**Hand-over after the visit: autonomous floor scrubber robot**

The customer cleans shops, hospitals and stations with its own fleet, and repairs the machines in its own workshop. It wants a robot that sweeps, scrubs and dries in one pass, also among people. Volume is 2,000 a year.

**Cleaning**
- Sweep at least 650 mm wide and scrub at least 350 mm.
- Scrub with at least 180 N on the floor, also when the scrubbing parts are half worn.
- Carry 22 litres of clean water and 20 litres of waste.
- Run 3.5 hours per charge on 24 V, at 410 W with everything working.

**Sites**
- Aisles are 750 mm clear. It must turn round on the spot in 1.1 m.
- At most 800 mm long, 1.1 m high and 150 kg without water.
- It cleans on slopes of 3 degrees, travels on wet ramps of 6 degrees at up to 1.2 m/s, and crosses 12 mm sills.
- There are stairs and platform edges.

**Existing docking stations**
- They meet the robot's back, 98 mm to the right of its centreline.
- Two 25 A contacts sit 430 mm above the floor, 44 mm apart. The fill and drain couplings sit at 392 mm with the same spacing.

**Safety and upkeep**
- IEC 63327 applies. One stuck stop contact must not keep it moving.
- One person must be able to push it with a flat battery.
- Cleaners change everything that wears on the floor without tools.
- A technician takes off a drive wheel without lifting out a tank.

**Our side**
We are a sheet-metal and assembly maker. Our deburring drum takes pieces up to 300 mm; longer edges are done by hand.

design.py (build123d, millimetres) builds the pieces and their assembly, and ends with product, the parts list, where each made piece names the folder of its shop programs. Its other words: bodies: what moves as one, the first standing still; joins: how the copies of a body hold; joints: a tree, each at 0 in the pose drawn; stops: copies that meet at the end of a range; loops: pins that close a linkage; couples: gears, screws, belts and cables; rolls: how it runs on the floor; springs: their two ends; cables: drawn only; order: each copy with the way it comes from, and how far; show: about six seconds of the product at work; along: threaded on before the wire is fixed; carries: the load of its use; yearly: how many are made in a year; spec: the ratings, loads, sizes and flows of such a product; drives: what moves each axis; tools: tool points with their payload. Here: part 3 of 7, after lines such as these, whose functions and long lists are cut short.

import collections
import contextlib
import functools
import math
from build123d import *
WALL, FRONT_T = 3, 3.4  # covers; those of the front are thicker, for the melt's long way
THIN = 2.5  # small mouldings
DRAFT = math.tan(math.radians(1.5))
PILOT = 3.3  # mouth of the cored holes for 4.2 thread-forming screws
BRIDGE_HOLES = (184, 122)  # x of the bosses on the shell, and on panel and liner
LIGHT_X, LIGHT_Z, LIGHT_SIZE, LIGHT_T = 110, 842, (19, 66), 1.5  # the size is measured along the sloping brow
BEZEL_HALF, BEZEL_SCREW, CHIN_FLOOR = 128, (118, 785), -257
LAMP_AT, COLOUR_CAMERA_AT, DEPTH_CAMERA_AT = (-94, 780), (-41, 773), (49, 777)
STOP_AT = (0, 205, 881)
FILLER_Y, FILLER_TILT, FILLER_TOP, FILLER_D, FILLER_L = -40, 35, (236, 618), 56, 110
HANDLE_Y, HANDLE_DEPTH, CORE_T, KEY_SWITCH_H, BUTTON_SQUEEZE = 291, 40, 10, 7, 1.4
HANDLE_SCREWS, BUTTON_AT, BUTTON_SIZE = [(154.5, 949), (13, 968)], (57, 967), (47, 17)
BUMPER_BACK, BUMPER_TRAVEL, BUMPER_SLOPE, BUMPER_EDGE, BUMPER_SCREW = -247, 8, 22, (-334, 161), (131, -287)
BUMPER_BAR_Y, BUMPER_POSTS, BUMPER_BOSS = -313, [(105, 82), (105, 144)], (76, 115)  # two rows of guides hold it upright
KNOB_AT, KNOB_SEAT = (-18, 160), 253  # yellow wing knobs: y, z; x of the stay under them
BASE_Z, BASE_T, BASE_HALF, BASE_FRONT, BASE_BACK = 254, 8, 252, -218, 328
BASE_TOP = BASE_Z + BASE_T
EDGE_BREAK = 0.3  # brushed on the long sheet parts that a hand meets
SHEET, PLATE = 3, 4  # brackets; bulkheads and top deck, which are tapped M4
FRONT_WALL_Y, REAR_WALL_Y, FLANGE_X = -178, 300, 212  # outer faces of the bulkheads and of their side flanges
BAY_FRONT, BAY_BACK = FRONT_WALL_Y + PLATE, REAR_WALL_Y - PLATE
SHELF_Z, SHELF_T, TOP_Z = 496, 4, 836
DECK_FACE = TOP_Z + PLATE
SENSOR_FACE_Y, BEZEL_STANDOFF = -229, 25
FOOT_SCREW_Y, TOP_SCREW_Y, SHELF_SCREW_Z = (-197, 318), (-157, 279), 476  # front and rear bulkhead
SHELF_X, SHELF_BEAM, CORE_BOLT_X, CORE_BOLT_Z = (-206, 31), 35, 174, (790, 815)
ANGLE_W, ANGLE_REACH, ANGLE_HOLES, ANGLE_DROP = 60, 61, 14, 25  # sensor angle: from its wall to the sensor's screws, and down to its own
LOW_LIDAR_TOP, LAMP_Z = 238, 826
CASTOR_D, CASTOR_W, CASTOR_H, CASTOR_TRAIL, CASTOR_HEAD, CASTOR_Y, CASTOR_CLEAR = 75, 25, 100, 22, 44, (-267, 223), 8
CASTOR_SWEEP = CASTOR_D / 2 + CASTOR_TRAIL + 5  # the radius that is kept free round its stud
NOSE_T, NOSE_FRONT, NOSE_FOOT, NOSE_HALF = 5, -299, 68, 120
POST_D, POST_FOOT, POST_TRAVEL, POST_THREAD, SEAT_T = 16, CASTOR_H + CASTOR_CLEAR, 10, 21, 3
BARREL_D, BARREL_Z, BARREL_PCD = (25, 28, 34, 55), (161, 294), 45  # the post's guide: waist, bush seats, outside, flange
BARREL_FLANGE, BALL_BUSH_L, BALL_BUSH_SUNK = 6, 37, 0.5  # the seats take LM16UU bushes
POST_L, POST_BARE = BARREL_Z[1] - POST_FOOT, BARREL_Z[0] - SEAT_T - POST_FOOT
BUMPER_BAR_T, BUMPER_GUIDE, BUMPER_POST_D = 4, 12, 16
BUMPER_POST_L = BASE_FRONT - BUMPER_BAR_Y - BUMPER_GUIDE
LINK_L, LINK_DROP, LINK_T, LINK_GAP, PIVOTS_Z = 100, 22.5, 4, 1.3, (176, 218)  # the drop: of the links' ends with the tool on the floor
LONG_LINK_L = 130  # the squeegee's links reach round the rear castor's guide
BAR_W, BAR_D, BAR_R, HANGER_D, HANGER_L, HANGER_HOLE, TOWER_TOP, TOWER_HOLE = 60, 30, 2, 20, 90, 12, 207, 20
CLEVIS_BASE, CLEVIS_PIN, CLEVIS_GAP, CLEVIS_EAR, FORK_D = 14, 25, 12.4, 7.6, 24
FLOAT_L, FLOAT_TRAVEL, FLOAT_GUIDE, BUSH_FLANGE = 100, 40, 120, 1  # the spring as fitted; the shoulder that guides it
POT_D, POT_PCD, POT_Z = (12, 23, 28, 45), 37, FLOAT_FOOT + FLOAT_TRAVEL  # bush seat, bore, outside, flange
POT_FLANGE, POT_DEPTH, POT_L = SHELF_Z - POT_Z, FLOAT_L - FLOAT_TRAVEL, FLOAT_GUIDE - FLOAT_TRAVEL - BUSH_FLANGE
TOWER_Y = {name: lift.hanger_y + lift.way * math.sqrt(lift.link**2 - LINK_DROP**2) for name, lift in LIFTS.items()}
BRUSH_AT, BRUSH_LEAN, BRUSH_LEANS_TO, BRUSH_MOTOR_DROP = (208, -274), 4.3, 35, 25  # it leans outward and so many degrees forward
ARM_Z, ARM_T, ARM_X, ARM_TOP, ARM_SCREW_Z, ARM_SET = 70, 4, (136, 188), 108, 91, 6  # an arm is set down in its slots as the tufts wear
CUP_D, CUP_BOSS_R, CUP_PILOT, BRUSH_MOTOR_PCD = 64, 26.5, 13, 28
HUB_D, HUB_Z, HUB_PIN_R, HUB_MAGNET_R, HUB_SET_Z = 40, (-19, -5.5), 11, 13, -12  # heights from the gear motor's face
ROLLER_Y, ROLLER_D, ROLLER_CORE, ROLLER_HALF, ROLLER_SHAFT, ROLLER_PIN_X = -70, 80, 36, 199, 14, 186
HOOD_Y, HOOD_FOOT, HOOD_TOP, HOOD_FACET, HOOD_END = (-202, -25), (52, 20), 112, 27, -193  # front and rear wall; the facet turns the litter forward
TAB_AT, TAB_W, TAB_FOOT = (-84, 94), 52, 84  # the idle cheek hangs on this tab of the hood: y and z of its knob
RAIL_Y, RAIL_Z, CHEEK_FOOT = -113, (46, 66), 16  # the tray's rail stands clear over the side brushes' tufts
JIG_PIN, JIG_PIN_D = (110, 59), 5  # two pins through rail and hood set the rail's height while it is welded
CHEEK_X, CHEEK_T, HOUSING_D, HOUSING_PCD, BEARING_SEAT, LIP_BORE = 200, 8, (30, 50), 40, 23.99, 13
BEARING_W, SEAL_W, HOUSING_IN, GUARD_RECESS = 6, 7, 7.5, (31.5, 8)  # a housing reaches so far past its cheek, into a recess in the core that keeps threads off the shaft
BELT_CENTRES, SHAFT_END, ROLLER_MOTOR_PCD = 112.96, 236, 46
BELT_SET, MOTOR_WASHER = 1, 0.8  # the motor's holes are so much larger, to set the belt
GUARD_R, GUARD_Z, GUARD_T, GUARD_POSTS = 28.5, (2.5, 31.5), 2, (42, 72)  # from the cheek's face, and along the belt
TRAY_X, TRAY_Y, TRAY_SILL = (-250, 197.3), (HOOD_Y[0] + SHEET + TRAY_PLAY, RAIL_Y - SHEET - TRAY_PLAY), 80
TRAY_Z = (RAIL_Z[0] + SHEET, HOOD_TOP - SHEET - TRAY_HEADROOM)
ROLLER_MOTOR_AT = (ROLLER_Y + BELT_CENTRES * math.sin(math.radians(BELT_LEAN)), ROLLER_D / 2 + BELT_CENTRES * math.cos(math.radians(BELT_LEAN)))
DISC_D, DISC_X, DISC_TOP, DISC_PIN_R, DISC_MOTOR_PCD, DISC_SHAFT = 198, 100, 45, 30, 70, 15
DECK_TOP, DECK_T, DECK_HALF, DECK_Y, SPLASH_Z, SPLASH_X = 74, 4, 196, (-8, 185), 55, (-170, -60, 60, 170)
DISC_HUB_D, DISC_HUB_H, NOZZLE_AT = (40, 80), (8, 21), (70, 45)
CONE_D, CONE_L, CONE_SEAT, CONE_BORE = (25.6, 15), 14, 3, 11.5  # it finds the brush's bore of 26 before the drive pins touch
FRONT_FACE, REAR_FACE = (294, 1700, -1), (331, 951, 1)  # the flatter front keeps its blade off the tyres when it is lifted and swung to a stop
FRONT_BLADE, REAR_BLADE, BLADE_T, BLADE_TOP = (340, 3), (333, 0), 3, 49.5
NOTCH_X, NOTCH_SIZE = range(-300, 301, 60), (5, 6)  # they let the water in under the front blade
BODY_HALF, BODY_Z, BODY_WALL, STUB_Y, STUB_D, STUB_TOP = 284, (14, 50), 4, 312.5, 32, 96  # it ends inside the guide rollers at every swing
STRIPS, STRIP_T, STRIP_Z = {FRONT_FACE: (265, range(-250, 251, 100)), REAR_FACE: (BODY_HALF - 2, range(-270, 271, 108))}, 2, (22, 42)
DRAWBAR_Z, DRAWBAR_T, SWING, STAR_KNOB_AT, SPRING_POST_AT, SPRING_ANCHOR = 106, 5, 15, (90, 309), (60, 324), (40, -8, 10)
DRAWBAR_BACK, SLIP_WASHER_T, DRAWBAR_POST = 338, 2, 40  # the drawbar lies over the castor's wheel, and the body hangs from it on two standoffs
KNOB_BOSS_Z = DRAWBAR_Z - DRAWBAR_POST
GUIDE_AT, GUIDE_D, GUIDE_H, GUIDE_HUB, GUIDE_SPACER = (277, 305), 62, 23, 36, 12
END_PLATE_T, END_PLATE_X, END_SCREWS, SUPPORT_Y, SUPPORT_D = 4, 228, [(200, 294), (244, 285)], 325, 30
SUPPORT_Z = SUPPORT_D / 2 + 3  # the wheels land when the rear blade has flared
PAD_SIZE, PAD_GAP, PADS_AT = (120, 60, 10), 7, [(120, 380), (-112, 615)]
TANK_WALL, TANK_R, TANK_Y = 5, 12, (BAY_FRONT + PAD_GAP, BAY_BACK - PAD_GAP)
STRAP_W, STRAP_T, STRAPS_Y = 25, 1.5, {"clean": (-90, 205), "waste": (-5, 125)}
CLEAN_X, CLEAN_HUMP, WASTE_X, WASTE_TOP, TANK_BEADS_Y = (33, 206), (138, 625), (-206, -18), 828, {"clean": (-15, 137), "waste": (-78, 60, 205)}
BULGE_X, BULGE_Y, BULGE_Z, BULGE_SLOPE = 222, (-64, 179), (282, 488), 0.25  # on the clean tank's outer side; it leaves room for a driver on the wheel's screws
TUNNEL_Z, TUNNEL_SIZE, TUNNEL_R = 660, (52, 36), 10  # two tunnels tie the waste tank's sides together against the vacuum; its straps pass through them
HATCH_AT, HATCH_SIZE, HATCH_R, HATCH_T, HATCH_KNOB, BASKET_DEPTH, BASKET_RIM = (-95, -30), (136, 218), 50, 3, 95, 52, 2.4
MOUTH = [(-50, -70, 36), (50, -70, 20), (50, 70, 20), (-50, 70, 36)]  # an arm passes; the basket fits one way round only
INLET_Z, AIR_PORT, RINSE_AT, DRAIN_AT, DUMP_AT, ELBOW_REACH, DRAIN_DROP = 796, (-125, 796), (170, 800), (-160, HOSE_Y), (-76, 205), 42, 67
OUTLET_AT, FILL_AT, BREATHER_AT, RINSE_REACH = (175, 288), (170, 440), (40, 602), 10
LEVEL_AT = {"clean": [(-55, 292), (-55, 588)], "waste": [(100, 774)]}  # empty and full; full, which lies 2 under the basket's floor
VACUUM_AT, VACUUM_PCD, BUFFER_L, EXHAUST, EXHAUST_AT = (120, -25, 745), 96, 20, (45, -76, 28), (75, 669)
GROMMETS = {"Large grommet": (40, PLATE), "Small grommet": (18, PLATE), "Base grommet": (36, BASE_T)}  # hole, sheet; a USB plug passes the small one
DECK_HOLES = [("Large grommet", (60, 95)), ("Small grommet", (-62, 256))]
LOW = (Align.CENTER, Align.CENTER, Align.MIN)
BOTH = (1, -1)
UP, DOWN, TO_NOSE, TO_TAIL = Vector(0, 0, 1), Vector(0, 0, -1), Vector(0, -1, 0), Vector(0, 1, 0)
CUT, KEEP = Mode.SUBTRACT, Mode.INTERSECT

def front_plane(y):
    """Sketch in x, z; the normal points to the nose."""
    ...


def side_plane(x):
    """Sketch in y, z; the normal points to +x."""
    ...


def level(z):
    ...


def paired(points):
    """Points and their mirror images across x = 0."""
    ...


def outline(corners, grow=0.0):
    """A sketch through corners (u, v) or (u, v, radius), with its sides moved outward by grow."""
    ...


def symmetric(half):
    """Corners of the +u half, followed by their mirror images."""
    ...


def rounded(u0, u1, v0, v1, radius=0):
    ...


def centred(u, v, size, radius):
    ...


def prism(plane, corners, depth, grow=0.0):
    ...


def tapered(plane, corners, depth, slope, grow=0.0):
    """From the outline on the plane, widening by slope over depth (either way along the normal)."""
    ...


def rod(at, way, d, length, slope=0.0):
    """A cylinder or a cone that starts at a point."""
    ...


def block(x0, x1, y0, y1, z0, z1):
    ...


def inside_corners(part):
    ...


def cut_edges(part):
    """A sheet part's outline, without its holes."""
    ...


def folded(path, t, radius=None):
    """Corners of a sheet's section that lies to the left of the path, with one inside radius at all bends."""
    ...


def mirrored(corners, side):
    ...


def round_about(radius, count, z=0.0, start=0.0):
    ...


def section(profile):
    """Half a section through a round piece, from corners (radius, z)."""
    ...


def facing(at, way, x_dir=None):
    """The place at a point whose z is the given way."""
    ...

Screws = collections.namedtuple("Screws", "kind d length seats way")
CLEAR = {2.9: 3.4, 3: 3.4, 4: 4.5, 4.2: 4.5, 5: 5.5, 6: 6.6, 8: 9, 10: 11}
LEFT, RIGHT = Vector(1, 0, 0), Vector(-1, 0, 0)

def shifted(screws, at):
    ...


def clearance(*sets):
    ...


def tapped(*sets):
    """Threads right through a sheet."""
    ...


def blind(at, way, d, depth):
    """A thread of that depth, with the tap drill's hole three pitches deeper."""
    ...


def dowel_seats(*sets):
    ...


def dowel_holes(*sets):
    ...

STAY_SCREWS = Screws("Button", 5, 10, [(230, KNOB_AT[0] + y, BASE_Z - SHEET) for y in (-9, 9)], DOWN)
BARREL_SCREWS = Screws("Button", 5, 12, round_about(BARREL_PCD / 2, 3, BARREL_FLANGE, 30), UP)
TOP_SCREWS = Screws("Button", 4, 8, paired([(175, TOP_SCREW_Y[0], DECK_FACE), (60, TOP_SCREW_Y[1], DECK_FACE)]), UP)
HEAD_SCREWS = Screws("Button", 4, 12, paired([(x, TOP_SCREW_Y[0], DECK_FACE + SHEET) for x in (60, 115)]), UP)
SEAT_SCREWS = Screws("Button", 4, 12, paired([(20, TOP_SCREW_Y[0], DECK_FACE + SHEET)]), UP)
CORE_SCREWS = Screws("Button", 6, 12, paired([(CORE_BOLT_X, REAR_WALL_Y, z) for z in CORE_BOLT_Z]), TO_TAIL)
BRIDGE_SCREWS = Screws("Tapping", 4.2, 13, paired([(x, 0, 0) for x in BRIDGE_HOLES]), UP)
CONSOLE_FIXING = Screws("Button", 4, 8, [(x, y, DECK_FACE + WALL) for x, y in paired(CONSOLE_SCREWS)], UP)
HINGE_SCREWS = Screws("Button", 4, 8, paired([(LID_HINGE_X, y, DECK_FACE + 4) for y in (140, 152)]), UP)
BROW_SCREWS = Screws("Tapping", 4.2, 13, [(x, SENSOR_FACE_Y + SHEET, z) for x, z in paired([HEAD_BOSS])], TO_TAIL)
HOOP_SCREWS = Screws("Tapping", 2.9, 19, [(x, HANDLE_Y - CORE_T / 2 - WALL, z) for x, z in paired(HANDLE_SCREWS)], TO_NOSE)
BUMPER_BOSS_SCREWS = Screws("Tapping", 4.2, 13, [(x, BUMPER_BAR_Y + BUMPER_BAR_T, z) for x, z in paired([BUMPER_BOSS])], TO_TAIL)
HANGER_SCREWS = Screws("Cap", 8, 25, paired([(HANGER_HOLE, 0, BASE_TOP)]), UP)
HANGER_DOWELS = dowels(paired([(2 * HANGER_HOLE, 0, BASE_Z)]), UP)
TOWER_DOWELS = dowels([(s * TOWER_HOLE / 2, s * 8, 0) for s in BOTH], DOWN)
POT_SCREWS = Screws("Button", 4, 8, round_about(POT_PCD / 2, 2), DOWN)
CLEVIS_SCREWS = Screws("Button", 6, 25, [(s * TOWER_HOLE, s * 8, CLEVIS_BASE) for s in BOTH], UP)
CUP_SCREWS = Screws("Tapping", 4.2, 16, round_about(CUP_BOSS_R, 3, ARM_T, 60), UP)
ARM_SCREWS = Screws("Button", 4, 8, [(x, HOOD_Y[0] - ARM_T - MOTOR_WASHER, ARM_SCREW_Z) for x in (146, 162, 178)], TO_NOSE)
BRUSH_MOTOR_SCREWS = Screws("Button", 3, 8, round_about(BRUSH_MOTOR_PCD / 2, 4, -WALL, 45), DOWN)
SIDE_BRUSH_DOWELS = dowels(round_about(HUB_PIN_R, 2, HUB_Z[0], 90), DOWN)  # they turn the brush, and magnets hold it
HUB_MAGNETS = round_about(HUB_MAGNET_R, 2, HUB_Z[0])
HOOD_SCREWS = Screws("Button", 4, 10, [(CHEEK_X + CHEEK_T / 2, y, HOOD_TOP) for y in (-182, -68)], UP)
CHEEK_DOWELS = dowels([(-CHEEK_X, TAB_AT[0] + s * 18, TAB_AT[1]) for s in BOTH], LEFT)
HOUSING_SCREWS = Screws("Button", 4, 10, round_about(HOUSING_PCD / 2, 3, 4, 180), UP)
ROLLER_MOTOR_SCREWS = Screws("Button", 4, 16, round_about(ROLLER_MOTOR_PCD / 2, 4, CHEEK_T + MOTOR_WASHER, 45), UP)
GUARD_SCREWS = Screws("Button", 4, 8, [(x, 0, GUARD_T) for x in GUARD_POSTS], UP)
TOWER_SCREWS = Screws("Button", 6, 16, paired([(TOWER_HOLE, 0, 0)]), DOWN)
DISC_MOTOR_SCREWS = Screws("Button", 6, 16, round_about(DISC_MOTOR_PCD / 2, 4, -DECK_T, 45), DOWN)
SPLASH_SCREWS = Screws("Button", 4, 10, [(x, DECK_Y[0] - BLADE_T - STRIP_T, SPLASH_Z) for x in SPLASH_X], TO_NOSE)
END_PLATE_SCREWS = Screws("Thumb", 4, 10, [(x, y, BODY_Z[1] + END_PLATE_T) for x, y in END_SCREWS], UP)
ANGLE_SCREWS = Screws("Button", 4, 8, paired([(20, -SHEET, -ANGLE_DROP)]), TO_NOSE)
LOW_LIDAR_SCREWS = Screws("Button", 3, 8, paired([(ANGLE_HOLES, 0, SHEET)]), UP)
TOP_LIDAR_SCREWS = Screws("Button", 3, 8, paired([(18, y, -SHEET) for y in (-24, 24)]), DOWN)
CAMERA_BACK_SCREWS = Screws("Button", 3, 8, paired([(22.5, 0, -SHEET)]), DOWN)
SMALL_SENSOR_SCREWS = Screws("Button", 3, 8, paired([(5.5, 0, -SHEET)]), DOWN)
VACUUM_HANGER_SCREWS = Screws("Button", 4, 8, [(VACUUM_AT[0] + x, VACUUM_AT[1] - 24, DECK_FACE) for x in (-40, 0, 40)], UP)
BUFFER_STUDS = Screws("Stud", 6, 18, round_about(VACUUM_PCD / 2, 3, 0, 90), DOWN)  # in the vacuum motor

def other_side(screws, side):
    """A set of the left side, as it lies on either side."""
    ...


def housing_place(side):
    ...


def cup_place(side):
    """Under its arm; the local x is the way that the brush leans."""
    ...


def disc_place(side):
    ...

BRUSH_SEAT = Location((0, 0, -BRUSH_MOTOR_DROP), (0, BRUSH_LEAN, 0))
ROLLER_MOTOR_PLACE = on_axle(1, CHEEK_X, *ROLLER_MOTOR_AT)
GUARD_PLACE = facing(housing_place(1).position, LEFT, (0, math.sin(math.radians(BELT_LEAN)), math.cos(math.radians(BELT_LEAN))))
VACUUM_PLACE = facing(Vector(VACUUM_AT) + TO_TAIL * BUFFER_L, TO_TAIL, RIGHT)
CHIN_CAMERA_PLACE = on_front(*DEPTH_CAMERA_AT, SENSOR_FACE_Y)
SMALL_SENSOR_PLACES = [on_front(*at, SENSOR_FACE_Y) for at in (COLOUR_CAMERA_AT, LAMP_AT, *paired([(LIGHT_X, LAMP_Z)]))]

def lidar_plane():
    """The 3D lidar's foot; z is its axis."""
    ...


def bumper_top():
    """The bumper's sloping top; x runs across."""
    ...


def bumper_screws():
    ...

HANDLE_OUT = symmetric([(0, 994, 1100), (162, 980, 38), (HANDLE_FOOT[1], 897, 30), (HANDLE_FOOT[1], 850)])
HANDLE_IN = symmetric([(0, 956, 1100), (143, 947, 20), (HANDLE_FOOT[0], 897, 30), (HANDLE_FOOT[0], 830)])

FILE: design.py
def make_top_deck():
    with BuildPart() as deck:
        extrude(level(TOP_Z) * outline(symmetric([(200, FRONT_WALL_Y, 15), (200, 280, 15), (140, 280, 4), (140, BAY_BACK, 4)])), amount=PLATE)
        with BuildSketch(level(TOP_Z)):
            with Locations(HATCH_AT):
                RectangleRounded(HATCH_SIZE[0] + 8, HATCH_SIZE[1] + 8, HATCH_R + 4)
            with Locations(STOP_AT[:2]):
                RectangleRounded(40, 70, 8)
            for name, at in DECK_HOLES:
                with Locations(at):
                    Circle(GROMMETS[name][0] / 2)
        extrude(amount=PLATE, mode=CUT)
        add(clearance(TOP_SCREWS, HEAD_SCREWS, SEAT_SCREWS, VACUUM_HANGER_SCREWS), mode=CUT)
        add(tapped(CONSOLE_FIXING, HINGE_SCREWS), mode=CUT)
    return deck.part


def make_skirt_stay():
    with BuildPart() as stay:
        extrude(front_plane(KNOB_AT[0]) * outline(folded([(KNOB_SEAT, KNOB_AT[1] - 16), (KNOB_SEAT, BASE_Z), (218, BASE_Z)], SHEET)), amount=18, both=True)
        add([*clearance(STAY_SCREWS), rod((KNOB_SEAT, *KNOB_AT), RIGHT, 8.7, SHEET)], mode=CUT)
    return stay.part


def make_bridge():
    """It ties the panel and the liner to the front shell."""
    with BuildPart() as bridge:
        with BuildSketch():
            SlotCenterToCenter(2 * BRIDGE_HOLES[0], 14)
        extrude(amount=-SHEET)
        add(clearance(BRIDGE_SCREWS), mode=CUT)
    return bridge.part


def make_sensor_angle():
    with BuildPart() as angle:
        extrude(Plane.YZ * outline(folded([(0, -ANGLE_DROP - 10), (0, 0), (-ANGLE_REACH - 10, 0)], SHEET)), amount=ANGLE_W / 2, both=True)
        add(clearance(ANGLE_SCREWS, shifted(LOW_LIDAR_SCREWS, Pos(0, -ANGLE_REACH, -SHEET))), mode=CUT)
    return angle.part


def make_sensor_bracket():
    top = DECK_FACE + SHEET
    face = symmetric([(0, 758), (104, 764, 20), (127, 778, 10), (143, 812, 10), (143, top), (38, top), (38, 793, 4)])
    with BuildPart() as bracket:
        extrude(Plane.YZ * outline(folded([(TOP_SCREW_Y[0] + 10, top), (SENSOR_FACE_Y, top), (SENSOR_FACE_Y, 750)], SHEET)), amount=150, both=True)
        add(prism(front_plane(-140), face, 100), mode=KEEP)
        add(clearance(HEAD_SCREWS, BROW_SCREWS, shifted(CAMERA_BACK_SCREWS, CHIN_CAMERA_PLACE), *(shifted(SMALL_SENSOR_SCREWS, at) for at in SMALL_SENSOR_PLACES)), mode=CUT)
        add([rod((x, SENSOR_FACE_Y, z), TO_TAIL, 3, SHEET) for x, z in paired([BEZEL_SCREW])], mode=CUT)
        with BuildSketch(front_plane(SENSOR_FACE_Y)):  # each lead is laid into a slot, from the edge or from a hole that its plug passes
            for x, _, z in (at.position for at in SMALL_SENSOR_PLACES):
                with Locations((x, z - 11)):
                    SlotCenterToCenter(22, 4.5, rotation=90)
            with Locations(DEPTH_CAMERA_AT, *paired([(LIGHT_X, LAMP_Z - 22)])):
                Circle(8)
        extrude(amount=-SHEET, mode=CUT)
    return bracket.part


def make_lidar_seat():
    foot, top = lidar_plane(), DECK_FACE + SHEET
    knee, toe = foot.from_local_coords((0, (top - foot.origin.Z) / foot.y_dir.Z)), foot.from_local_coords((0, -32))
    with BuildPart() as seat:
        extrude(Plane.YZ * outline(folded([(TOP_SCREW_Y[0] + 10, top), (knee.Y, top), (toe.Y, toe.Z)], SHEET)), amount=32, both=True)
        add([*clearance(SEAT_SCREWS, shifted(TOP_LIDAR_SCREWS, foot.location)), rod(foot.origin, -foot.z_dir, 16, SHEET)], mode=CUT)
    return seat.part


def make_vacuum_hanger():
    x, y, z = VACUUM_AT
    with BuildPart() as hanger:
        extrude(side_plane(x) * outline(folded([(y, z - 45), (y, TOP_Z), (y - 36, TOP_Z)], PLATE)), amount=55, both=True)
        add([rod(seat, TO_NOSE, CLEAR[6], BUFFER_L + PLATE) for seat in shifted(BUFFER_STUDS, VACUUM_PLACE).seats], mode=CUT)
        add(rod(VACUUM_AT, TO_NOSE, 48, PLATE), mode=CUT)
        add(tapped(VACUUM_HANGER_SCREWS), mode=CUT)
    return hanger.part


def make_handle_core():
    x, low = CORE_BOLT_X, CORE_BOLT_Z[0] - 12
    with BuildPart() as core:
        extrude(front_plane(BAY_BACK) * outline(HANDLE_OUT, -WALL - 0.6), amount=CORE_T)
        extrude(front_plane(BAY_BACK) * outline(HANDLE_IN, WALL + 0.6), amount=CORE_T, mode=CUT)
        add([prism(front_plane(BAY_BACK), mirrored([(x - 16, low, 6), (x + 14, low, 6), (x + 14, 854), (x - 16, 854)], side), CORE_T) for side in BOTH])
        add([*tapped(CORE_SCREWS), *clearance(HOOP_SCREWS)], mode=CUT)
        add([rod((x, BAY_BACK, z), TO_NOSE, 6.6, CORE_T) for x, z in paired([BUTTON_AT])], mode=CUT)  # the switches' leads
    return core.part


def make_handle_button():
    """A hollow silicone key that stands on the core, over its switch; z points to the nose."""
    height = HANDLE_DEPTH / 2 - CORE_T / 2 + 1.5
    with BuildPart() as button:
        extrude(outline(centred(0, 0, BUTTON_SIZE, 4)), amount=height)
        fillet(button.faces().sort_by(Axis.Z)[-1].edges(), 1.5)
        extrude(outline(centred(0, 0, (BUTTON_SIZE[0] + 5, BUTTON_SIZE[1] - 4), 2)), amount=height - 1.5 - WALL + BUTTON_SQUEEZE)  # lugs, which the shell presses on
        extrude(outline(centred(0, 0, BUTTON_SIZE, 4), -2.5), amount=height - 2.5, mode=CUT)
        add(rod((0, 0, KEY_SWITCH_H), UP, 4, height - KEY_SWITCH_H - 2))  # the soft post rests on the switch
    return button.part


def make_bumper_bar():
    under, slope = bumper_top().offset(-WALL), math.tan(math.radians(BUMPER_SLOPE))
    path = [(y, under.origin.Z + (y - under.origin.Y) * slope) for y in (BUMPER_SCREW[1] + 12, BUMPER_BAR_Y)] + [(BUMPER_BAR_Y, NOSE_FOOT + 2)]
    with BuildPart() as bar:
        extrude(Plane.YZ * outline(folded(path, BUMPER_BAR_T)), amount=BUMPER_SCREW[0] + 16, both=True)
        add(prism(front_plane(-260), rounded(-BUMPER_SCREW[0] + 16, BUMPER_SCREW[0] - 16, 156, 200, 3), 60), mode=CUT)
        add(prism(front_plane(-260), rounded(-36, 36, 40, 84, 10), 60), mode=CUT)  # the castor swivels here
        add([*clearance(BUMPER_BOSS_SCREWS), *(rod((x, BUMPER_BAR_Y, z), TO_TAIL, 8.8, BUMPER_BAR_T) for x, z in paired(BUMPER_POSTS))], mode=CUT)
        add(tapped(bumper_top_screws()), mode=CUT)
    return bar.part


def bumper_top_screws():
    return Screws("Button", 4, 8, bumper_screws(), bumper_top().z_dir)


def tapped_post(d, length, thread, depth):
    with BuildPart() as post:
        Cylinder(d / 2, length, align=LOW)
        chamfer(post.edges(), 0.5)
        add([blind((0, 0, 0), UP, thread, depth), blind((0, 0, length), DOWN, thread, depth)], mode=CUT)
    return post.part


def make_castor_post():
    return tapped_post(POST_D, POST_L, 10, POST_THREAD)


def make_castor_guide():
    """It hangs through the base plate and between the squeegee's links, with a ball bush in each end; z = 0 is the plate's top."""
    (waist, seat, outer, flange), (foot, top), deep = (d / 2 for d in BARREL_D), (z - BASE_TOP for z in BARREL_Z), BALL_BUSH_L + BALL_BUSH_SUNK
    outside = [(outer - 0.5, foot), (outer, foot + 0.5), (outer, 0), (flange, 0), (flange, BARREL_FLANGE), (outer, BARREL_FLANGE), (outer, top - 0.5), (outer - 0.5, top)]
    inside = [(seat + 0.5, top), (seat, top - 0.5), (seat, top - deep), (waist, top - deep), (waist, foot + deep), (seat, foot + deep), (seat, foot + 0.5), (seat + 0.5, foot)]
    with BuildPart() as guide:
        revolve(section(outside + inside), Axis.Z)
        add(clearance(BARREL_SCREWS), mode=CUT)
    return guide.part


def make_bumper_post():
    return tapped_post(BUMPER_POST_D, BUMPER_POST_L, 6, 13)


# ---------------------------------------------------------------- Lifts
def pivot_holes(heights):
    return [blind((s * BAR_W / 2, 0, z), (-s, 0, 0), 6, 13) for z in heights for s in BOTH]


def make_hanger():
    with BuildPart() as hanger:
        extrude(level(BASE_Z) * outline(centred(0, 0, (BAR_W, HANGER_D), BAR_R)), amount=-HANGER_L)
        add([*pivot_holes(PIVOTS_Z), *dowel_seats(HANGER_DOWELS), *(blind((x, y, BASE_Z), DOWN, 8, 19) for x, y, _ in HANGER_SCREWS.seats)], mode=CUT)
    return hanger.part


def tower(foot, swings):
    with BuildPart() as bar:
        extrude(level(foot) * outline(centred(0, 0, (BAR_W, BAR_D), BAR_R)), amount=TOWER_TOP - foot)  # the round corners lead the links on
        add([*pivot_holes([z - LINK_DROP for z in PIVOTS_Z]), *dowel_seats(shifted(TOWER_DOWELS, Pos(0, 0, foot)))], mode=CUT)
        add([blind((x, y, TOWER_TOP), DOWN, 6, 13) for x, y, _ in CLEVIS_SCREWS.seats], mode=CUT)
        add([blind((x, 0, foot), UP, 6, 15) for x in (-TOWER_HOLE, TOWER_HOLE, *[0] * swings)], mode=CUT)
        if swings:
            add([blind((s * BAR_W / 2, SPRING_ANCHOR[1], foot + SPRING_ANCHOR[2]), (-s, 0, 0), 5, 12) for s in BOTH], mode=CUT)
    return bar.part


def make_short_tower():
    """The sweeper and the squeegee share it."""
    return tower(HOOD_TOP, True)


def make_long_tower():
    return tower(DECK_TOP, False)


LINK_EAR, LINK_WEB, WEB_START = 10, 20, 22  # radius of the ears; depth of the channel under the pivots, and where it begins


def link(length, web):
    half = BAR_W / 2 + LINK_GAP + LINK_T
    with BuildPart() as channel:
        extrude(front_plane(length + LINK_EAR) * outline(folded([(-half, LINK_EAR), (-half, -LINK_WEB), (half, -LINK_WEB), (half, LINK_EAR)], LINK_T, 5)), amount=length + 2 * LINK_EAR)
        with BuildSketch(Plane.YZ):
            with Locations((length / 2, 0)):
                SlotCenterToCenter(length, 2 * LINK_EAR)
            with Locations((WEB_START, 0)):
                Rectangle(web, LINK_WEB, align=(Align.MIN, Align.MAX))
        extrude(amount=half, both=True, mode=KEEP)
        add([rod((-half, y, 0), LEFT, 10, 2 * half) for y in (0, length)], mode=CUT)
    return channel.part


def make_link():
    return link(LINK_L, LINK_L - 2 * WEB_START)


def make_long_link():
    """Its web ends short of the rear castor's guide."""
    return link(LONG_LINK_L, 34)


CLEVIS_EDGE = symmetric([(BAR_W / 2, 0, 1), (BAR_W / 2, CLEVIS_BASE, 1), (CLEVIS_GAP / 2 + CLEVIS_EAR, CLEVIS_BASE, 0.8),
                         (CLEVIS_GAP / 2 + CLEVIS_EAR, CLEVIS_PIN + 8, 1), (CLEVIS_GAP / 2, CLEVIS_PIN + 8, 1), (CLEVIS_GAP / 2, CLEVIS_BASE, 0.8)])


FORK_EDGE = symmetric([(CLEVIS_GAP / 2 + CLEVIS_EAR, 0, 1), *CLEVIS_EDGE[3:6]])


def clevis_pin_holes():
    return [rod((0, 0, CLEVIS_PIN), LEFT, 6.2, 20), rod((0, 0, CLEVIS_PIN), RIGHT, 5, 20)]


def make_clevis():
    with BuildPart() as clevis:
        extrude(Plane.XZ * outline(CLEVIS_EDGE), amount=BAR_D / 2, both=True)
        add([*clevis_pin_holes(), *clearance(CLEVIS_SCREWS)], mode=CUT)
    return clevis.part


def make_float_fork():
    with BuildPart() as fork:
        extrude(Plane.XZ * outline(FORK_EDGE), amount=FORK_D / 2, both=True)
        add([*clevis_pin_holes(), rod((0, 0, 0), UP, 8, CLEVIS_BASE)], mode=CUT)
    return fork.part


def make_spring_pot():
    """It stands up through the shelf; z = 0 is the face of its flange, which stops the fork."""
    seat, bore, outer, flange = (d / 2 for d in POT_D)
    with BuildPart() as pot:
        revolve(section([(bore + 0.8, 0), (flange, 0), (flange, POT_FLANGE), (outer, POT_FLANGE), (outer, POT_L - 1), (outer - 1, POT_L), (seat + 0.5, POT_L), (seat, POT_L - 0.5),
                         (seat, POT_DEPTH), (bore, POT_DEPTH), (bore, 0.8)]), Axis.Z)
        add(clearance(POT_SCREWS), mode=CUT)
    return pot.part


Coil = collections.namedtuple("Coil", "wire outer turns free fitted ends")
FLOAT_SPRING = Coil(2.6, 22, 15.5, 126, FLOAT_L, "closed")  # over the deck: 92 N as fitted, 3.5 N/mm
SOFT_SPRING = Coil(1.6, 22, 14, 125, FLOAT_L, "closed")  # over sweeper and squeegee, which bear mostly by their weight: 12 N, 0.5 N/mm
CASTOR_SPRING = Coil(3.5, 32, 5, 56, POST_BARE, "closed")  # 68 N as fitted, 11 N/mm
BUMPER_SPRING = Coil(1.6, 21, 12, 106, BASE_FRONT - BUMPER_BAR_Y - BUMPER_BAR_T, "closed")


def coil(spring):
    with BuildPart() as tube:
        Cylinder(spring.outer / 2, spring.fitted, align=LOW)
        Cylinder(spring.outer / 2 - spring.wire, spring.fitted, align=LOW, mode=CUT)
    return tube.part


def make_float_spring():
    return coil(FLOAT_SPRING)


def make_soft_spring():
    return coil(SOFT_SPRING)


def make_castor_spring():
    return coil(CASTOR_SPRING)


def make_bumper_spring():
    return coil(BUMPER_SPRING)


# ---------------------------------------------------------------- Side brushes
def cup_form(inset):
    floor = Plane(BRUSH_SEAT).offset(inset - WALL)
    with BuildPart() as form:
        add([rod((0, 0, 1 + inset), DOWN, CUP_D - 2 * inset, 3.5 + inset), rod((0, 0, -2.5), DOWN, CUP_D - 2 * inset, BRUSH_MOTOR_DROP + 14, -2 * DRAFT)])
        split(bisect_by=floor, keep=Keep.TOP)
    return form.part


def cup_corings(grow):
    """They hollow the bosses from below."""
    return [rod((x, y, grow - CUP_PILOT - 2.5), DOWN, 3.4 + 2 * grow, BRUSH_MOTOR_DROP, DRAFT / 2) for x, y, _ in CUP_SCREWS.seats]


def make_brush_cup():
    """It holds the gear motor at its lean under the arm."""
    with BuildPart() as cup:
        add(cup_form(0))
        add(cup_form(WALL), mode=CUT)
        add([rod((x, y, 0), DOWN, 7.5, BRUSH_MOTOR_DROP + 7, DRAFT / 2).intersect(cup_form(WALL / 2)).solid() for x, y, _ in CUP_SCREWS.seats])
        split(bisect_by=Plane.XY, keep=Keep.BOTTOM)
        fillet(inside_corners(cup.part), WALL / 2)
        add([rod((x, y, 0), DOWN, PILOT, CUP_PILOT, -DRAFT / 2.8) for x, y, _ in CUP_SCREWS.seats] + cup_corings(0), mode=CUT)
        add([rod(seat + DOWN, UP, 3.8, 6) for seat in shifted(BRUSH_MOTOR_SCREWS, BRUSH_SEAT).seats], mode=CUT)
        add(rod((-0.1, 0, 0), DOWN, 22.4, BRUSH_MOTOR_DROP + 7), mode=CUT)  # centring boss of the 36 mm gear motor
    return cup.part


def brush_arm(side):
    """It reaches forward from the sweeper's hood."""
    (x, y), r, (inner, outer), back = BRUSH_AT, CUP_D / 2, ARM_X, HOOD_Y[0]
    plan = [(inner, back), (inner, back - 20, 10), (x - r, y + 14, 20), (x - r, y - r, r), (x + r, y - r, r), (x + r, y + 18, 20), (outer, back - 16, 8), (outer, back)]
    with BuildPart() as arm:
        extrude(side_plane(side * inner) * outline(folded([(y - r, ARM_Z), (back, ARM_Z), (back, ARM_TOP)], ARM_T)), amount=x + r - inner, dir=(side, 0, 0))
        add(prism(level(ARM_Z), mirrored(plan, side), ARM_TOP - ARM_Z), mode=KEEP)
        add([rod(cup_place(side).position, UP, 42, ARM_T), *clearance(shifted(CUP_SCREWS, cup_place(side)))], mode=CUT)
        with BuildSketch(front_plane(back)):
            with Locations(*((side * at[0], ARM_SCREW_Z + ARM_SET / 2) for at in ARM_SCREWS.seats)):
                SlotCenterToCenter(ARM_SET, CLEAR[4], rotation=90)
        extrude(amount=ARM_T, mode=CUT)
    return arm.part


def make_brush_arm_left():
    return brush_arm(1)


def make_brush_arm_right():
    return brush_arm(-1)


def make_brush_hub():
    low, top = HUB_Z
    with BuildPart() as hub:
        with Locations((0, 0, low)):
            Cylinder(HUB_D / 2, top - low, align=LOW)
        chamfer(hub.edges(), 0.5)
        add([rod((0, 0, low), UP, 8, top - low), rod((0, 0, top), DOWN, 9.6, 1, -1), rod((0, 0, HUB_SET_Z), LEFT, 5, HUB_D)], mode=CUT)
        add([*dowel_seats(SIDE_BRUSH_DOWELS), *(rod(at, UP, 10.1, 3) for at in HUB_MAGNETS)], mode=CUT)
    return hub.part


# ---------------------------------------------------------------- Sweeper
def tower_screws(name, z):
    return shifted(TOWER_SCREWS, Pos(0, TOWER_Y[name], z))


def tower_dowels(name, z):
    return shifted(TOWER_DOWELS, Pos(0, TOWER_Y[name], z))


def jig_holes():
    return [rod((x, HOOD_Y[0] - SHEET, z), TO_TAIL, JIG_PIN_D, 2 * SHEET) for x, z in paired([JIG_PIN])]


def make_sweeper_hood():
    (front, back), (front_foot, back_foot) = HOOD_Y, HOOD_FOOT
    path = [(back, back_foot), (back, HOOD_TOP - HOOD_FACET), (back - HOOD_FACET, HOOD_TOP), (front, HOOD_TOP), (front, front_foot)]
    with BuildPart() as hood:
        extrude(side_plane(HOOD_END) * outline(folded(path, SHEET)), amount=CHEEK_X + CHEEK_T + 2 - HOOD_END)
        add(prism(front_plane(TAB_AT[0] + TAB_W / 2), folded([(HOOD_END + 10, HOOD_TOP), (-CHEEK_X, HOOD_TOP), (-CHEEK_X, TAB_FOOT)], SHEET), TAB_W))
        add(prism(level(HOOD_TOP - SHEET), centred(CHEEK_X + 9.7, ROLLER_MOTOR_AT[0], (20, 66), 1.5), SHEET), mode=CUT)  # the motor's ear passes here
        add([*clearance(tower_screws("sweeper", HOOD_TOP - SHEET), HOOD_SCREWS), rod((-CHEEK_X, *TAB_AT), LEFT, 8.7, SHEET)], mode=CUT)
        add(dowel_holes(tower_dowels("sweeper", HOOD_TOP), CHEEK_DOWELS), mode=CUT)
        add([*jig_holes(), *(rod((x, front, z), TO_TAIL, 4, SHEET) for x, _, z in paired(ARM_SCREWS.seats))], mode=CUT)
    return hood.part


def make_tray_rail(brushed=True):
    """A channel that is welded to the hood's front wall."""
    front, (low, top) = HOOD_Y[0] - SHEET, RAIL_Z
    with BuildPart() as rail:
        extrude(side_plane(HOOD_END) * outline(folded([(front, top), (front, low), (RAIL_Y, low), (RAIL_Y, top)], SHEET)), amount=CHEEK_X - 0.5 - HOOD_END)
        add([rod(seat, UP, 14, SHEET) for seat in tower_screws("sweeper", low).seats], mode=CUT)  # the tower's screws and their driver pass here
        add(jig_holes(), mode=CUT)
        if brushed:
            chamfer(cut_edges(rail.part), EDGE_BREAK)
    return rail.part


def cheek(side, back, upper):
    """upper: the corners from its rear edge over the top to its front edge."""
    edge = [*upper, (ROLLER_Y - 25, CHEEK_FOOT, 15), (back, CHEEK_FOOT, 4)]
    with BuildPart() as plate:
        extrude(side_plane(side * CHEEK_X) * outline(edge), amount=CHEEK_T, dir=(side, 0, 0))
        add([rod(housing_place(side).position, (-side, 0, 0), HOUSING_D[0] + 0.3, CHEEK_T), *tapped(shifted(HOUSING_SCREWS, housing_place(side)))], mode=CUT)
        if side > 0:
            add([blind((x, y, z - SHEET), DOWN, 4, 9) for x, y, z in HOOD_SCREWS.seats], mode=CUT)
            add([rod(seat, RIGHT, CLEAR[4] + BELT_SET, 2 * CHEEK_T) for seat in shifted(ROLLER_MOTOR_SCREWS, ROLLER_MOTOR_PLACE).seats], mode=CUT)
            add(rod(ROLLER_MOTOR_PLACE.position, LEFT, 26 + BELT_SET, CHEEK_T), mode=CUT)
            add(tapped(shifted(GUARD_SCREWS, GUARD_PLACE)), mode=CUT)
        else:
            add([*dowel_seats(CHEEK_DOWELS), rod((-CHEEK_X, *TAB_AT), RIGHT, CLEAR[6], CHEEK_T)], mode=CUT)
    return plate.part


def make_drive_cheek():
    (y, z), top, front, back, facet = ROLLER_MOTOR_AT, HOOD_TOP - SHEET, HOOD_Y[0] + SHEET + 0.2, HOOD_Y[1] - SHEET - 0.2, HOOD_FACET - 1
    ear = [(y + 32, top), (y + 32, z + 31, 25), (y - 32, z + 31, 25), (y - 32, top)]
    return cheek(1, back, [(back, top - facet, 4), (back - facet, top, 4), *ear, (front, top, 4), (front, RAIL_Z[0], 4), (RAIL_Y, RAIL_Z[0], 10)])


def make_idle_cheek():
    """One wing knob frees it with its bearing, and the roller then slides off its shaft."""
    back, front = HOOD_Y[1], RAIL_Y + 0.5
    return cheek(-1, back, [(back, HOOD_TOP - HOOD_FACET, 4), (back - HOOD_FACET, HOOD_TOP, 4), (front, HOOD_TOP, 4), (front, RAIL_Z[0], 10)])


def make_bearing_housing():
    """Seat of a 6901 bearing, and of the 14 x 24 shaft seal between it and the brush; z = 0 is the cheek's outer face."""
    (spigot, flange), seat, end, floor = (d / 2 for d in HOUSING_D), BEARING_SEAT / 2, -CHEEK_T - HOUSING_IN, BEARING_W - CHEEK_T
    with BuildPart() as housing:
        revolve(section([(seat, end + 0.5), (seat + 0.5, end), (spigot - 0.5, end), (spigot, end + 0.5), (spigot, 0), (flange, 0), (flange, 4),
                         (LIP_BORE / 2, 4), (LIP_BORE / 2, floor + 0.5), (10, floor + 0.5), (10, floor), (seat, floor)]), Axis.Z)
        add(clearance(HOUSING_SCREWS), mode=CUT)
    return housing.part


# Diameter, and where it begins. Each housing slides off with its bearing and seal: the idle one with its cheek when the brush is changed.
SHAFT_STEPS = [(11.97, -CHEEK_X - CHEEK_T), (ROLLER_SHAFT, -CHEEK_X), (11.99, CHEEK_X), (9.98, CHEEK_X + 13)]


def make_roller_shaft():
    with BuildPart() as shaft:
        for (d, start), (_, end) in zip(SHAFT_STEPS, [*SHAFT_STEPS[1:], (0, SHAFT_END)]):
            with Locations((0, 0, start)):
                Cylinder(d / 2, end - start, align=LOW)
        steps = shaft.edges().filter_by(GeomType.CIRCLE).group_by(Axis.Z)
        chamfer([step.sort_by(SortBy.RADIUS)[-1] for step in steps], 0.4)  # they lead bearings and seals on
        add(rod((-10, 0, ROLLER_PIN_X), LEFT, 4, 20), mode=CUT)
    return shaft.part


def guard_form(inset):
    edge = rounded(-GUARD_R, BELT_CENTRES + GUARD_R, -GUARD_R, GUARD_R, GUARD_R - 1)
    with BuildPart() as form:
        add(tapered(level(-1 - inset), edge, GUARD_Z[1] + 1, -DRAFT / 1.5, -inset))
        add([rod((x, 0, GUARD_T - inset), UP, 8.5 + 2 * inset, 40, DRAFT / 1.5) for x in GUARD_POSTS], mode=CUT)
        fillet(form.faces().sort_by(Axis.Z)[-1].edges(), 1.5 * GUARD_T - inset)
    return form.part


def guard_posts():
    return block(GUARD_POSTS[0] - 10, GUARD_POSTS[1] + 10, -10, 10, 0, 5)


def make_belt_guard():
    """It stands on two hollow posts inside the belt's loop; z = 0 is the cheek's face."""
    with BuildPart() as guard:
        add(guard_form(0))
        add(guard_form(GUARD_T), mode=CUT)
        add(block(-40, 160, -40, 40, *GUARD_Z).fuse(guard_posts()), mode=KEEP)
        add(clearance(GUARD_SCREWS), mode=CUT)
    return guard.part


# It grips the foot of the hood's rear wall and hangs to the floor: y from the wall's outside, z from its foot
LIP_EDGE = [(HOOD_Y[1] + y, HOOD_FOOT[1] + z) for y, z in ((-2.5, -19), (-0.5, -19), (2, -2.5), (2, 7), (0, 7), (0, 0), (-SHEET, 0), (-SHEET, 7), (-SHEET - 2, 7), (-SHEET - 2, -2.5))]
LIP_HALF = 190


def make_sweeper_lip():
    with BuildPart() as lip:
        extrude(Plane.YZ * outline(LIP_EDGE), amount=LIP_HALF, both=True)
    return lip.part


TRAY_DRAFT = math.tan(math.radians(0.6))


def tray_form(inset):
    with BuildPart() as form:
        add(tapered(level(TRAY_Z[1] + inset), rounded(*TRAY_X, *TRAY_Y, 6), TRAY_Z[0] - TRAY_Z[1], -TRAY_DRAFT, -inset))
        fillet(form.faces().sort_by(Axis.Z)[0].edges(), 4 - inset)
    return form.part


def tray_reliefs():
    """The mouth toward the roller; room in the far end for the tower's screws."""
    back, top = TRAY_Y[1], TRAY_Z[1]
    return [prism(front_plane(back + 22), symmetric([(LIP_HALF - 8, TRAY_SILL, 10), (LIP_HALF - 6, top + 5)]), 30),
            prism(side_plane(TRAY_X[1] - 8), [(TOWER_Y["sweeper"] + y, top + z) for y, z in symmetric([(11, -4), (13, 5)])], 30)]


def make_litter_tray():
    with BuildPart() as tray:
        add(tray_form(0))
        add(tray_form(THIN), mode=CUT)
        divider = tapered(level(TRAY_Z[1]), centred(-CHEEK_X, sum(TRAY_Y) / 2, (1.6, 100), 0), TRAY_Z[0] - TRAY_Z[1], TRAY_DRAFT)  # the pocket beyond it is the grip
        add(divider.intersect(tray_form(THIN / 2)).solid())
        fillet(inside_corners(tray.part), THIN / 2)
        add(tray_reliefs(), mode=CUT)
    return tray.part

# ---------------------------------------------------------------- Scrub deck
def make_deck_plate(brushed=True):
    front, back = DECK_Y
    with BuildPart() as plate:
        extrude(Plane.YZ * outline(folded([(back, DECK_TOP), (front, DECK_TOP), (front, SPLASH_Z - 8)], DECK_T, 5)), amount=DECK_HALF, both=True)
        add(prism(level(0), symmetric([(DECK_HALF, front), (DECK_HALF, back, 80)]), DECK_TOP), mode=KEEP)
        add([rod(disc_place(side).position, DOWN, 40.3, DECK_T) for side in BOTH], mode=CUT)
        add([rod((0, CASTOR_Y[1], DECK_TOP), DOWN, 2 * CASTOR_SWEEP, DECK_T), *dowel_holes(tower_dowels("deck", DECK_TOP))], mode=CUT)  # the castor swivels here
        add([rod((x, y, DECK_TOP), DOWN, 10.5, DECK_T) for x, y in paired([NOZZLE_AT])], mode=CUT)
        add(clearance(tower_screws("deck", DECK_TOP - DECK_T), *(shifted(DISC_MOTOR_SCREWS, disc_place(side)) for side in BOTH)), mode=CUT)
        add(tapped(SPLASH_SCREWS), mode=CUT)
        if brushed:
            chamfer(cut_edges(plate.part), EDGE_BREAK)
    return plate.part


def splash_part(y, t, foot):
    with BuildPart() as strip:
        extrude(front_plane(y) * outline(rounded(-DECK_HALF, DECK_HALF, foot, SPLASH_Z + 8, 3)), amount=t)
        add(clearance(SPLASH_SCREWS), mode=CUT)
    return strip.part


def make_splash_flap():
    return splash_part(DECK_Y[0], BLADE_T, 2)


def make_splash_strip():
    return splash_part(DECK_Y[0] - BLADE_T, STRIP_T, SPLASH_Z - 8)


KEY_W, KEY_TO = 5, 9.8  # DIN 6885 key of a 15 mm shaft


def make_disc_hub():
    """z = 0 is the face that the brush hangs on."""
    (boss, rim), (flange, top) = (d / 2 for d in DISC_HUB_D), DISC_HUB_H
    with BuildPart() as hub:
        revolve(section([(DISC_SHAFT / 2, 0), (rim, 0), (rim, flange), (boss, flange), (boss, top - 0.5), (boss - 0.5, top), (DISC_SHAFT / 2 + 0.8, top), (DISC_SHAFT / 2, top - 0.8)]), Axis.Z)
        add(block(0, KEY_TO, -KEY_W / 2, KEY_W / 2, 0, top), mode=CUT)
        add([rod(at, UP, 6, flange) for at in round_about(DISC_PIN_R, 2)], mode=CUT)  # drive pins
        add([rod(at, UP, 10.1, 3) for at in round_about(DISC_PIN_R, 2, start=90)], mode=CUT)  # magnets
    return hub.part


def make_hub_cone():
    """It holds the hub on its shaft, and centres the brush."""
    (wide, narrow), hole, bore = (d / 2 for d in CONE_D), CLEAR[6] / 2, CONE_BORE / 2
    with BuildPart() as cone:
        revolve(section([(hole, 0), (wide, 0), (wide, -CONE_SEAT), (narrow, -CONE_L), (bore, -CONE_L), (bore, -CONE_SEAT), (hole, -CONE_SEAT)]), Axis.Z)
    return cone.part


# ---------------------------------------------------------------- Squeegee
def face_point(face, x, out=0.0):
    """The point at x on one of the body's curved faces, moved out from it, and the way that the face looks there."""
    y, radius, way = face
    outward = Vector(x / radius, math.sqrt(1 - (x / radius) ** 2)) * way
    return Vector(0, y - radius) + outward * (way * radius + out), outward


def strip_screws(face):
    z = UP * (sum(STRIP_Z) / 2)
    return [Screws("Thumb", 4, 10, [at + z], way) for at, way in (face_point(face, x, BLADE_T + STRIP_T) for x in STRIPS[face][1])]


def curved_strip(face, half, out, t, z0, z1, notches=(), brushed=False):
    with BuildPart() as strip:
        with BuildSketch(level(z0)):
            with BuildLine():
                near, far = (ThreePointArc(*(face_point(face, x, o)[0] for x in (-half, 0, half))) for o in (out, out + t))
                Line(near @ 0, far @ 0)
                Line(near @ 1, far @ 1)
            make_face()
        extrude(amount=z1 - z0, dir=UP)
        if brushed:
            chamfer(strip.edges(), EDGE_BREAK)
        add(clearance(*strip_screws(face)), mode=CUT)
        for at, way in (face_point(face, x, -1) for x in notches):
            add(prism(Plane(at + UP * z0, x_dir=UP.cross(way), z_dir=way), centred(0, 0, (NOTCH_SIZE[0], 2 * NOTCH_SIZE[1]), 0), t + 2), mode=CUT)
    return strip.part


def make_front_blade():
    return curved_strip(FRONT_FACE, FRONT_BLADE[0], 0, BLADE_T, FRONT_BLADE[1], BLADE_TOP, NOTCH_X)


def make_rear_blade():
    return curved_strip(REAR_FACE, REAR_BLADE[0], 0, BLADE_T, REAR_BLADE[1], BLADE_TOP)


def make_front_strip(brushed=True):
    return curved_strip(FRONT_FACE, STRIPS[FRONT_FACE][0], BLADE_T, STRIP_T, *STRIP_Z, brushed=brushed)


def make_rear_strip(brushed=True):
    return curved_strip(REAR_FACE, STRIPS[REAR_FACE][0], BLADE_T, STRIP_T, *STRIP_Z, brushed=brushed)


def squeegee_form(inset, draft):
    rings = []
    for z in (BODY_Z[0] - inset, BODY_Z[1] - inset):
        out = (sum(BODY_Z) / 2 - z) * draft - inset
        front, rear = ([face_point(face, x * (BODY_HALF + out), out)[0] + UP * z for x in (-1, 0, 1)] for face in (FRONT_FACE, REAR_FACE))
        rings.append(Wire([Edge.make_three_point_arc(*front), Edge.make_line(front[2], rear[2]), Edge.make_three_point_arc(*rear[::-1]), Edge.make_line(rear[0], front[0])]))
    return Solid.make_loft(rings, ruled=True)


def make_squeegee_body(machined=True):
    top = BODY_Z[1]
    with BuildPart() as body:
        add(squeegee_form(0, DRAFT / 2))
        add(rod((0, STUB_Y, STUB_TOP), DOWN, STUB_D - 1, STUB_TOP - top + 1, DRAFT / 2))
        add([rod((x, y, KNOB_BOSS_Z), DOWN, 15, KNOB_BOSS_Z - top + 1, DRAFT) for x, y in paired([STAR_KNOB_AT])])
        add(squeegee_form(BODY_WALL, DRAFT), mode=CUT)
        add(rod((0, STUB_Y, STUB_TOP), DOWN, STUB_D - 8, STUB_TOP - top + BODY_WALL, DRAFT), mode=CUT)
        add([rod((x, y, KNOB_BOSS_Z), DOWN, 5.2, KNOB_BOSS_Z - top + BODY_WALL, DRAFT) for x, y in paired([STAR_KNOB_AT])], mode=CUT)
        if machined:
            add([rod((x, y, KNOB_BOSS_Z), DOWN, 8, KNOB_BOSS_Z - top + BODY_WALL) for x, y in paired([STAR_KNOB_AT])], mode=CUT)
            add(tapped(*strip_screws(FRONT_FACE), *strip_screws(REAR_FACE), *(other_side(END_PLATE_SCREWS, side) for side in BOTH)), mode=CUT)
    return body.part


def make_drawbar():
    y, (knob_x, knob_y) = TOWER_Y["squeegee"], STAR_KNOB_AT
    with BuildPart() as bar:
        with BuildSketch(level(DRAWBAR_Z)):
            add(outline(symmetric([(34, y - 15, 10), (knob_x + 18, knob_y - 12, 12), (knob_x + 18, DRAWBAR_BACK, 6)])))
            with Locations((0, y)):
                Circle(5, mode=CUT)
                for middle in (0, 180):
                    SlotArc(CenterArc((0, 0), TOWER_HOLE, middle - SWING + 0.4, 2 * SWING - 0.8), 8.3, mode=CUT)  # the slots' ends stop the swing
            with Locations(*paired([SPRING_POST_AT])):
                Circle(2.5, mode=CUT)
            # These slots are open to the rear: a squeegee that catches on a door frame slips out from under its knobs
            for (x, y), d in (((0, STUB_Y), STUB_D + 10), *((at, CLEAR[8]) for at in paired([STAR_KNOB_AT]))):
                with Locations((x, DRAWBAR_BACK)):
                    SlotCenterToCenter(2 * (DRAWBAR_BACK - y), d, rotation=90, mode=CUT)
        extrude(amount=DRAWBAR_T)
    return bar.part


def end_plate(side):
    top, x = BODY_Z[1] + END_PLATE_T, END_PLATE_X
    edge = [(x - 38, 285, 4), (GUIDE_AT[0] + 6, 270, 8), (GUIDE_AT[0] + 12, 314, 12), (x + 30, SUPPORT_Y + 12, 10), (x + 10, SUPPORT_Y + 12), (x + 10, SUPPORT_Y - 16, 2), (x - 38, 304, 4)]
    with BuildPart() as plate:
        extrude(level(BODY_Z[1]) * outline(mirrored(edge, side)), amount=END_PLATE_T)
        add(prism(front_plane(SUPPORT_Y + 12), folded(mirrored([(x + 20, top), (x, top), (x, SUPPORT_Z - 10)], side)[::side], END_PLATE_T, 5), 24))
        add([rod((side * GUIDE_AT[0], GUIDE_AT[1], top), DOWN, 6.2, END_PLATE_T), rod((side * x, SUPPORT_Y, SUPPORT_Z), (side, 0, 0), 6.2, END_PLATE_T)], mode=CUT)
        add(clearance(other_side(END_PLATE_SCREWS, side)), mode=CUT)
    return plate.part


def make_end_plate_left():
    return end_plate(1)


def make_end_plate_right():
    return end_plate(-1)


def centring_ends(side):
    """From the screw in the tower to the one in the drawbar."""
    z = HOOD_TOP + SPRING_ANCHOR[2]
    a, b = Vector(side * SPRING_ANCHOR[0], TOWER_Y["squeegee"] + SPRING_ANCHOR[1], z), Vector(side * SPRING_POST_AT[0], SPRING_POST_AT[1], z)
    way = (b - a).normalized()
    return a + way * 4.05, b - way * 2.5


CENTRING_SPRING = Coil(1, 8, 32, 46, (centring_ends(1)[1] - centring_ends(1)[0]).length, "hooks")


def make_centring_spring():
    return coil(CENTRING_SPRING)


def filler_plane():
    """The clean tank's sloping top, at the foot of the filler neck."""
    up = Vector(math.sin(math.radians(FILLER_TILT)), 0, math.cos(math.radians(FILLER_TILT)))
    return Plane(Vector(FILLER_TOP[0], FILLER_Y, FILLER_TOP[1]) - up * FILLER_L, x_dir=TO_TAIL, z_dir=up)


def beads(tank, sides, inset):
    """They keep a tank's long sides from bulging."""
    return [tapered(side_plane(x + way * (4 + inset)), rounded(y - 5, y + 5, BASE_Z, TOP_Z), -way * 16, 2.5, 0.2 * inset) for x, way in zip(sides, BOTH) for y in TANK_BEADS_Y[tank]]


def clean_slope(x):
    foot = filler_plane().origin
    return foot.Z + (foot.X - x) * math.tan(math.radians(FILLER_TILT))


def clean_bulge(inset):
    """It stands out between the straps, and brings the tank to 22 litres."""
    with BuildPart() as bulge:
        add(tapered(side_plane(BULGE_X - inset), rounded(*BULGE_Y, *BULGE_Z, 20), 2 * (CLEAN_X[1] - BULGE_X), BULGE_SLOPE, -0.78 * inset))
        fillet(bulge.faces().sort_by(Axis.X)[-1].edges(), TANK_R - 2 - inset)
    return bulge.part


def clean_form(inset):
    (inner, outer), (hump, top) = CLEAN_X, CLEAN_HUMP
    corners = [(inner, BASE_TOP), (outer, BASE_TOP), (outer, clean_slope(outer)), (hump, clean_slope(hump)), (hump, top), (inner, top)]
    with BuildPart() as form:
        extrude(front_plane(TANK_Y[1] - inset) * outline([(*at, TANK_R) for at in corners], -inset), amount=TANK_Y[1] - TANK_Y[0] - 2 * inset)
        fillet(form.faces().filter_by(Axis.Y).edges(), TANK_R - 2 - inset)
        add(beads("clean", CLEAN_X, inset), mode=CUT)
        add(clean_bulge(inset))
    return form.part


def waste_form(inset):
    (front, back), low, middle, width = TANK_Y, SHELF_Z + SHELF_T, sum(WASTE_X) / 2, WASTE_X[1] - WASTE_X[0]
    corners = [(front, low, TANK_R), (back, low, TANK_R), (back, 730, 30), (back - 50, WASTE_TOP, 30), (front, WASTE_TOP, TANK_R)]
    with BuildPart() as form:
        extrude(side_plane(WASTE_X[0] + inset) * outline(corners, -inset), amount=width - 2 * inset)
        fillet(form.faces().filter_by(Axis.X).edges(), TANK_R - 2 - inset)
        for y in STRAPS_Y["waste"]:
            extrude(side_plane(middle) * outline(centred(y, TUNNEL_Z, TUNNEL_SIZE, TANK_R), inset), amount=width / 2 + 1, both=True, taper=-math.degrees(math.atan(DRAFT)), mode=CUT)
        fillet([edge for face in form.faces().filter_by(Axis.X) for wire in face.inner_wires() for edge in wire.edges()], TUNNEL_R - inset)
        add(beads("waste", WASTE_X, inset), mode=CUT)
    return form.part


def tank_ports(tank):
    """What is fitted in a tank's wall: piece, place on the outside with z outward, and the hole's diameter. No screw passes a wetted wall."""
    sockets = [("Switch socket", at, 24) for at in LEVEL_AT[tank]]
    if tank == "clean":
        wall = [("Tank barb", OUTLET_AT, 12), ("Tank barb", FILL_AT, 12), ("Breather", BREATHER_AT, 12), *sockets]
        return [*((name, facing((CLEAN_X[0], *at), RIGHT), d) for name, at, d in wall), ("Filler neck", filler_plane().location, FILLER_D - 6)]
    wall, low = [("Rinse nozzle", RINSE_AT, 12), *sockets, ("Air outlet", AIR_PORT, STUB_D)], SHELF_Z + SHELF_T
    return [*(("Rivet nut", Pos(HATCH_AT[0], HATCH_AT[1] + s * HATCH_KNOB, WASTE_TOP), 9) for s in BOTH),
            *((name, facing((WASTE_X[1], *at), LEFT, DOWN), d) for name, at, d in wall), ("Dump barb", facing((*DUMP_AT, low), DOWN), 22),
            ("Inlet elbow", facing((WASTE_X[1], HATCH_AT[1], INLET_Z), LEFT, TO_TAIL), STUB_D), ("Drain elbow", facing((*DRAIN_AT, low), DOWN, RIGHT), STUB_D)]


def port_holes(tank):
    return [rod(at.position, -Plane(at).z_dir, d, TANK_WALL + 0.5) for _, at, d in tank_ports(tank)]


def make_clean_tank():
    with BuildPart() as tank:
        add(clean_form(0))
        add([clean_form(TANK_WALL), *port_holes("clean")], mode=CUT)
    return tank.part


def make_waste_tank():
    with BuildPart() as tank:
        add(waste_form(0))
        add([waste_form(TANK_WALL), *port_holes("waste"), prism(Plane((*HATCH_AT, WASTE_TOP)), MOUTH, -TANK_WALL - 1)], mode=CUT)
    return tank.part


def strap(corners, grow, buckle):
    """Webbing drawn tight round the corners, with its cam buckle at (x, z) on the outer side."""
    x, z = buckle
    with BuildPart() as webbing:
        with BuildSketch(Plane.XZ):
            add(outline(corners, grow + STRAP_T))
            add(outline(corners, grow), mode=CUT)
        extrude(amount=STRAP_W / 2, both=True)
        add(block(x, x + math.copysign(6, x), -STRAP_W / 2 - 3, STRAP_W / 2 + 3, z - 18, z + 18))
    return webbing.part


def make_clean_strap():
    """It passes under the base plate. The corners are the centres of the tank's round edges."""
    (inner, outer), (hump, top), r = CLEAN_X, CLEAN_HUMP, TANK_R
    shoulder = clean_slope(outer - r) - r / math.cos(math.radians(FILLER_TILT))
    return strap([(inner + r, BASE_Z + r), (outer - r, BASE_Z + r), *((*at, 0.01) for at in ((outer - r, shoulder), (hump - r, top - r), (inner + r, top - r)))], r, (outer, 400))


def make_waste_strap():
    """It passes through a tunnel and under the shelf."""
    (outer, inner), crown = WASTE_X, TUNNEL_Z - TUNNEL_SIZE[1] / 2
    mouth = crown - (inner - outer) / 2 * DRAFT
    return strap([(outer, SHELF_Z), (inner, SHELF_Z), (inner, mouth, TUNNEL_R), ((outer + inner) / 2, crown), (outer, mouth, TUNNEL_R)], 0, (outer, 570))


def make_tank_pad():
    with BuildPart() as pad:
        Box(*PAD_SIZE, align=LOW)
    return pad.part


FILLER_BORE = 42


def make_filler_neck():
    spigot, outer, bore = FILLER_D / 2 - 3.1, FILLER_D / 2, FILLER_BORE / 2
    with BuildPart() as neck:
        revolve(section([(bore, -TANK_WALL), (spigot, -TANK_WALL), (spigot, 0), (outer, 0), (outer, FILLER_L - 1), (outer - 1, FILLER_L), (bore, FILLER_L)]), Axis.Z)
    return neck.part


def make_filler_cap():
    """A soft plug with a grip across it; z = 0 lies on the neck."""
    plug = FILLER_BORE / 2
    with BuildPart() as cap:
        revolve(section([(0, 5), (plug - 3, 5), (plug - 2.7, -12), (plug - 0.05, -12), (plug + 0.25, 0), (plug + 3.5, 0), (plug + 3.5, 2.5), (plug + 3, 8, 2), (0, 8)]), Axis.Z)
        add(tapered(level(8), centred(0, 0, (34, 4), 1.9), 6, -2 * DRAFT))
    return cap.part


def basket_form(inset):
    return tapered(level(BASKET_RIM + inset), MOUTH, -BASKET_DEPTH - BASKET_RIM, -DRAFT, -0.4 - inset)
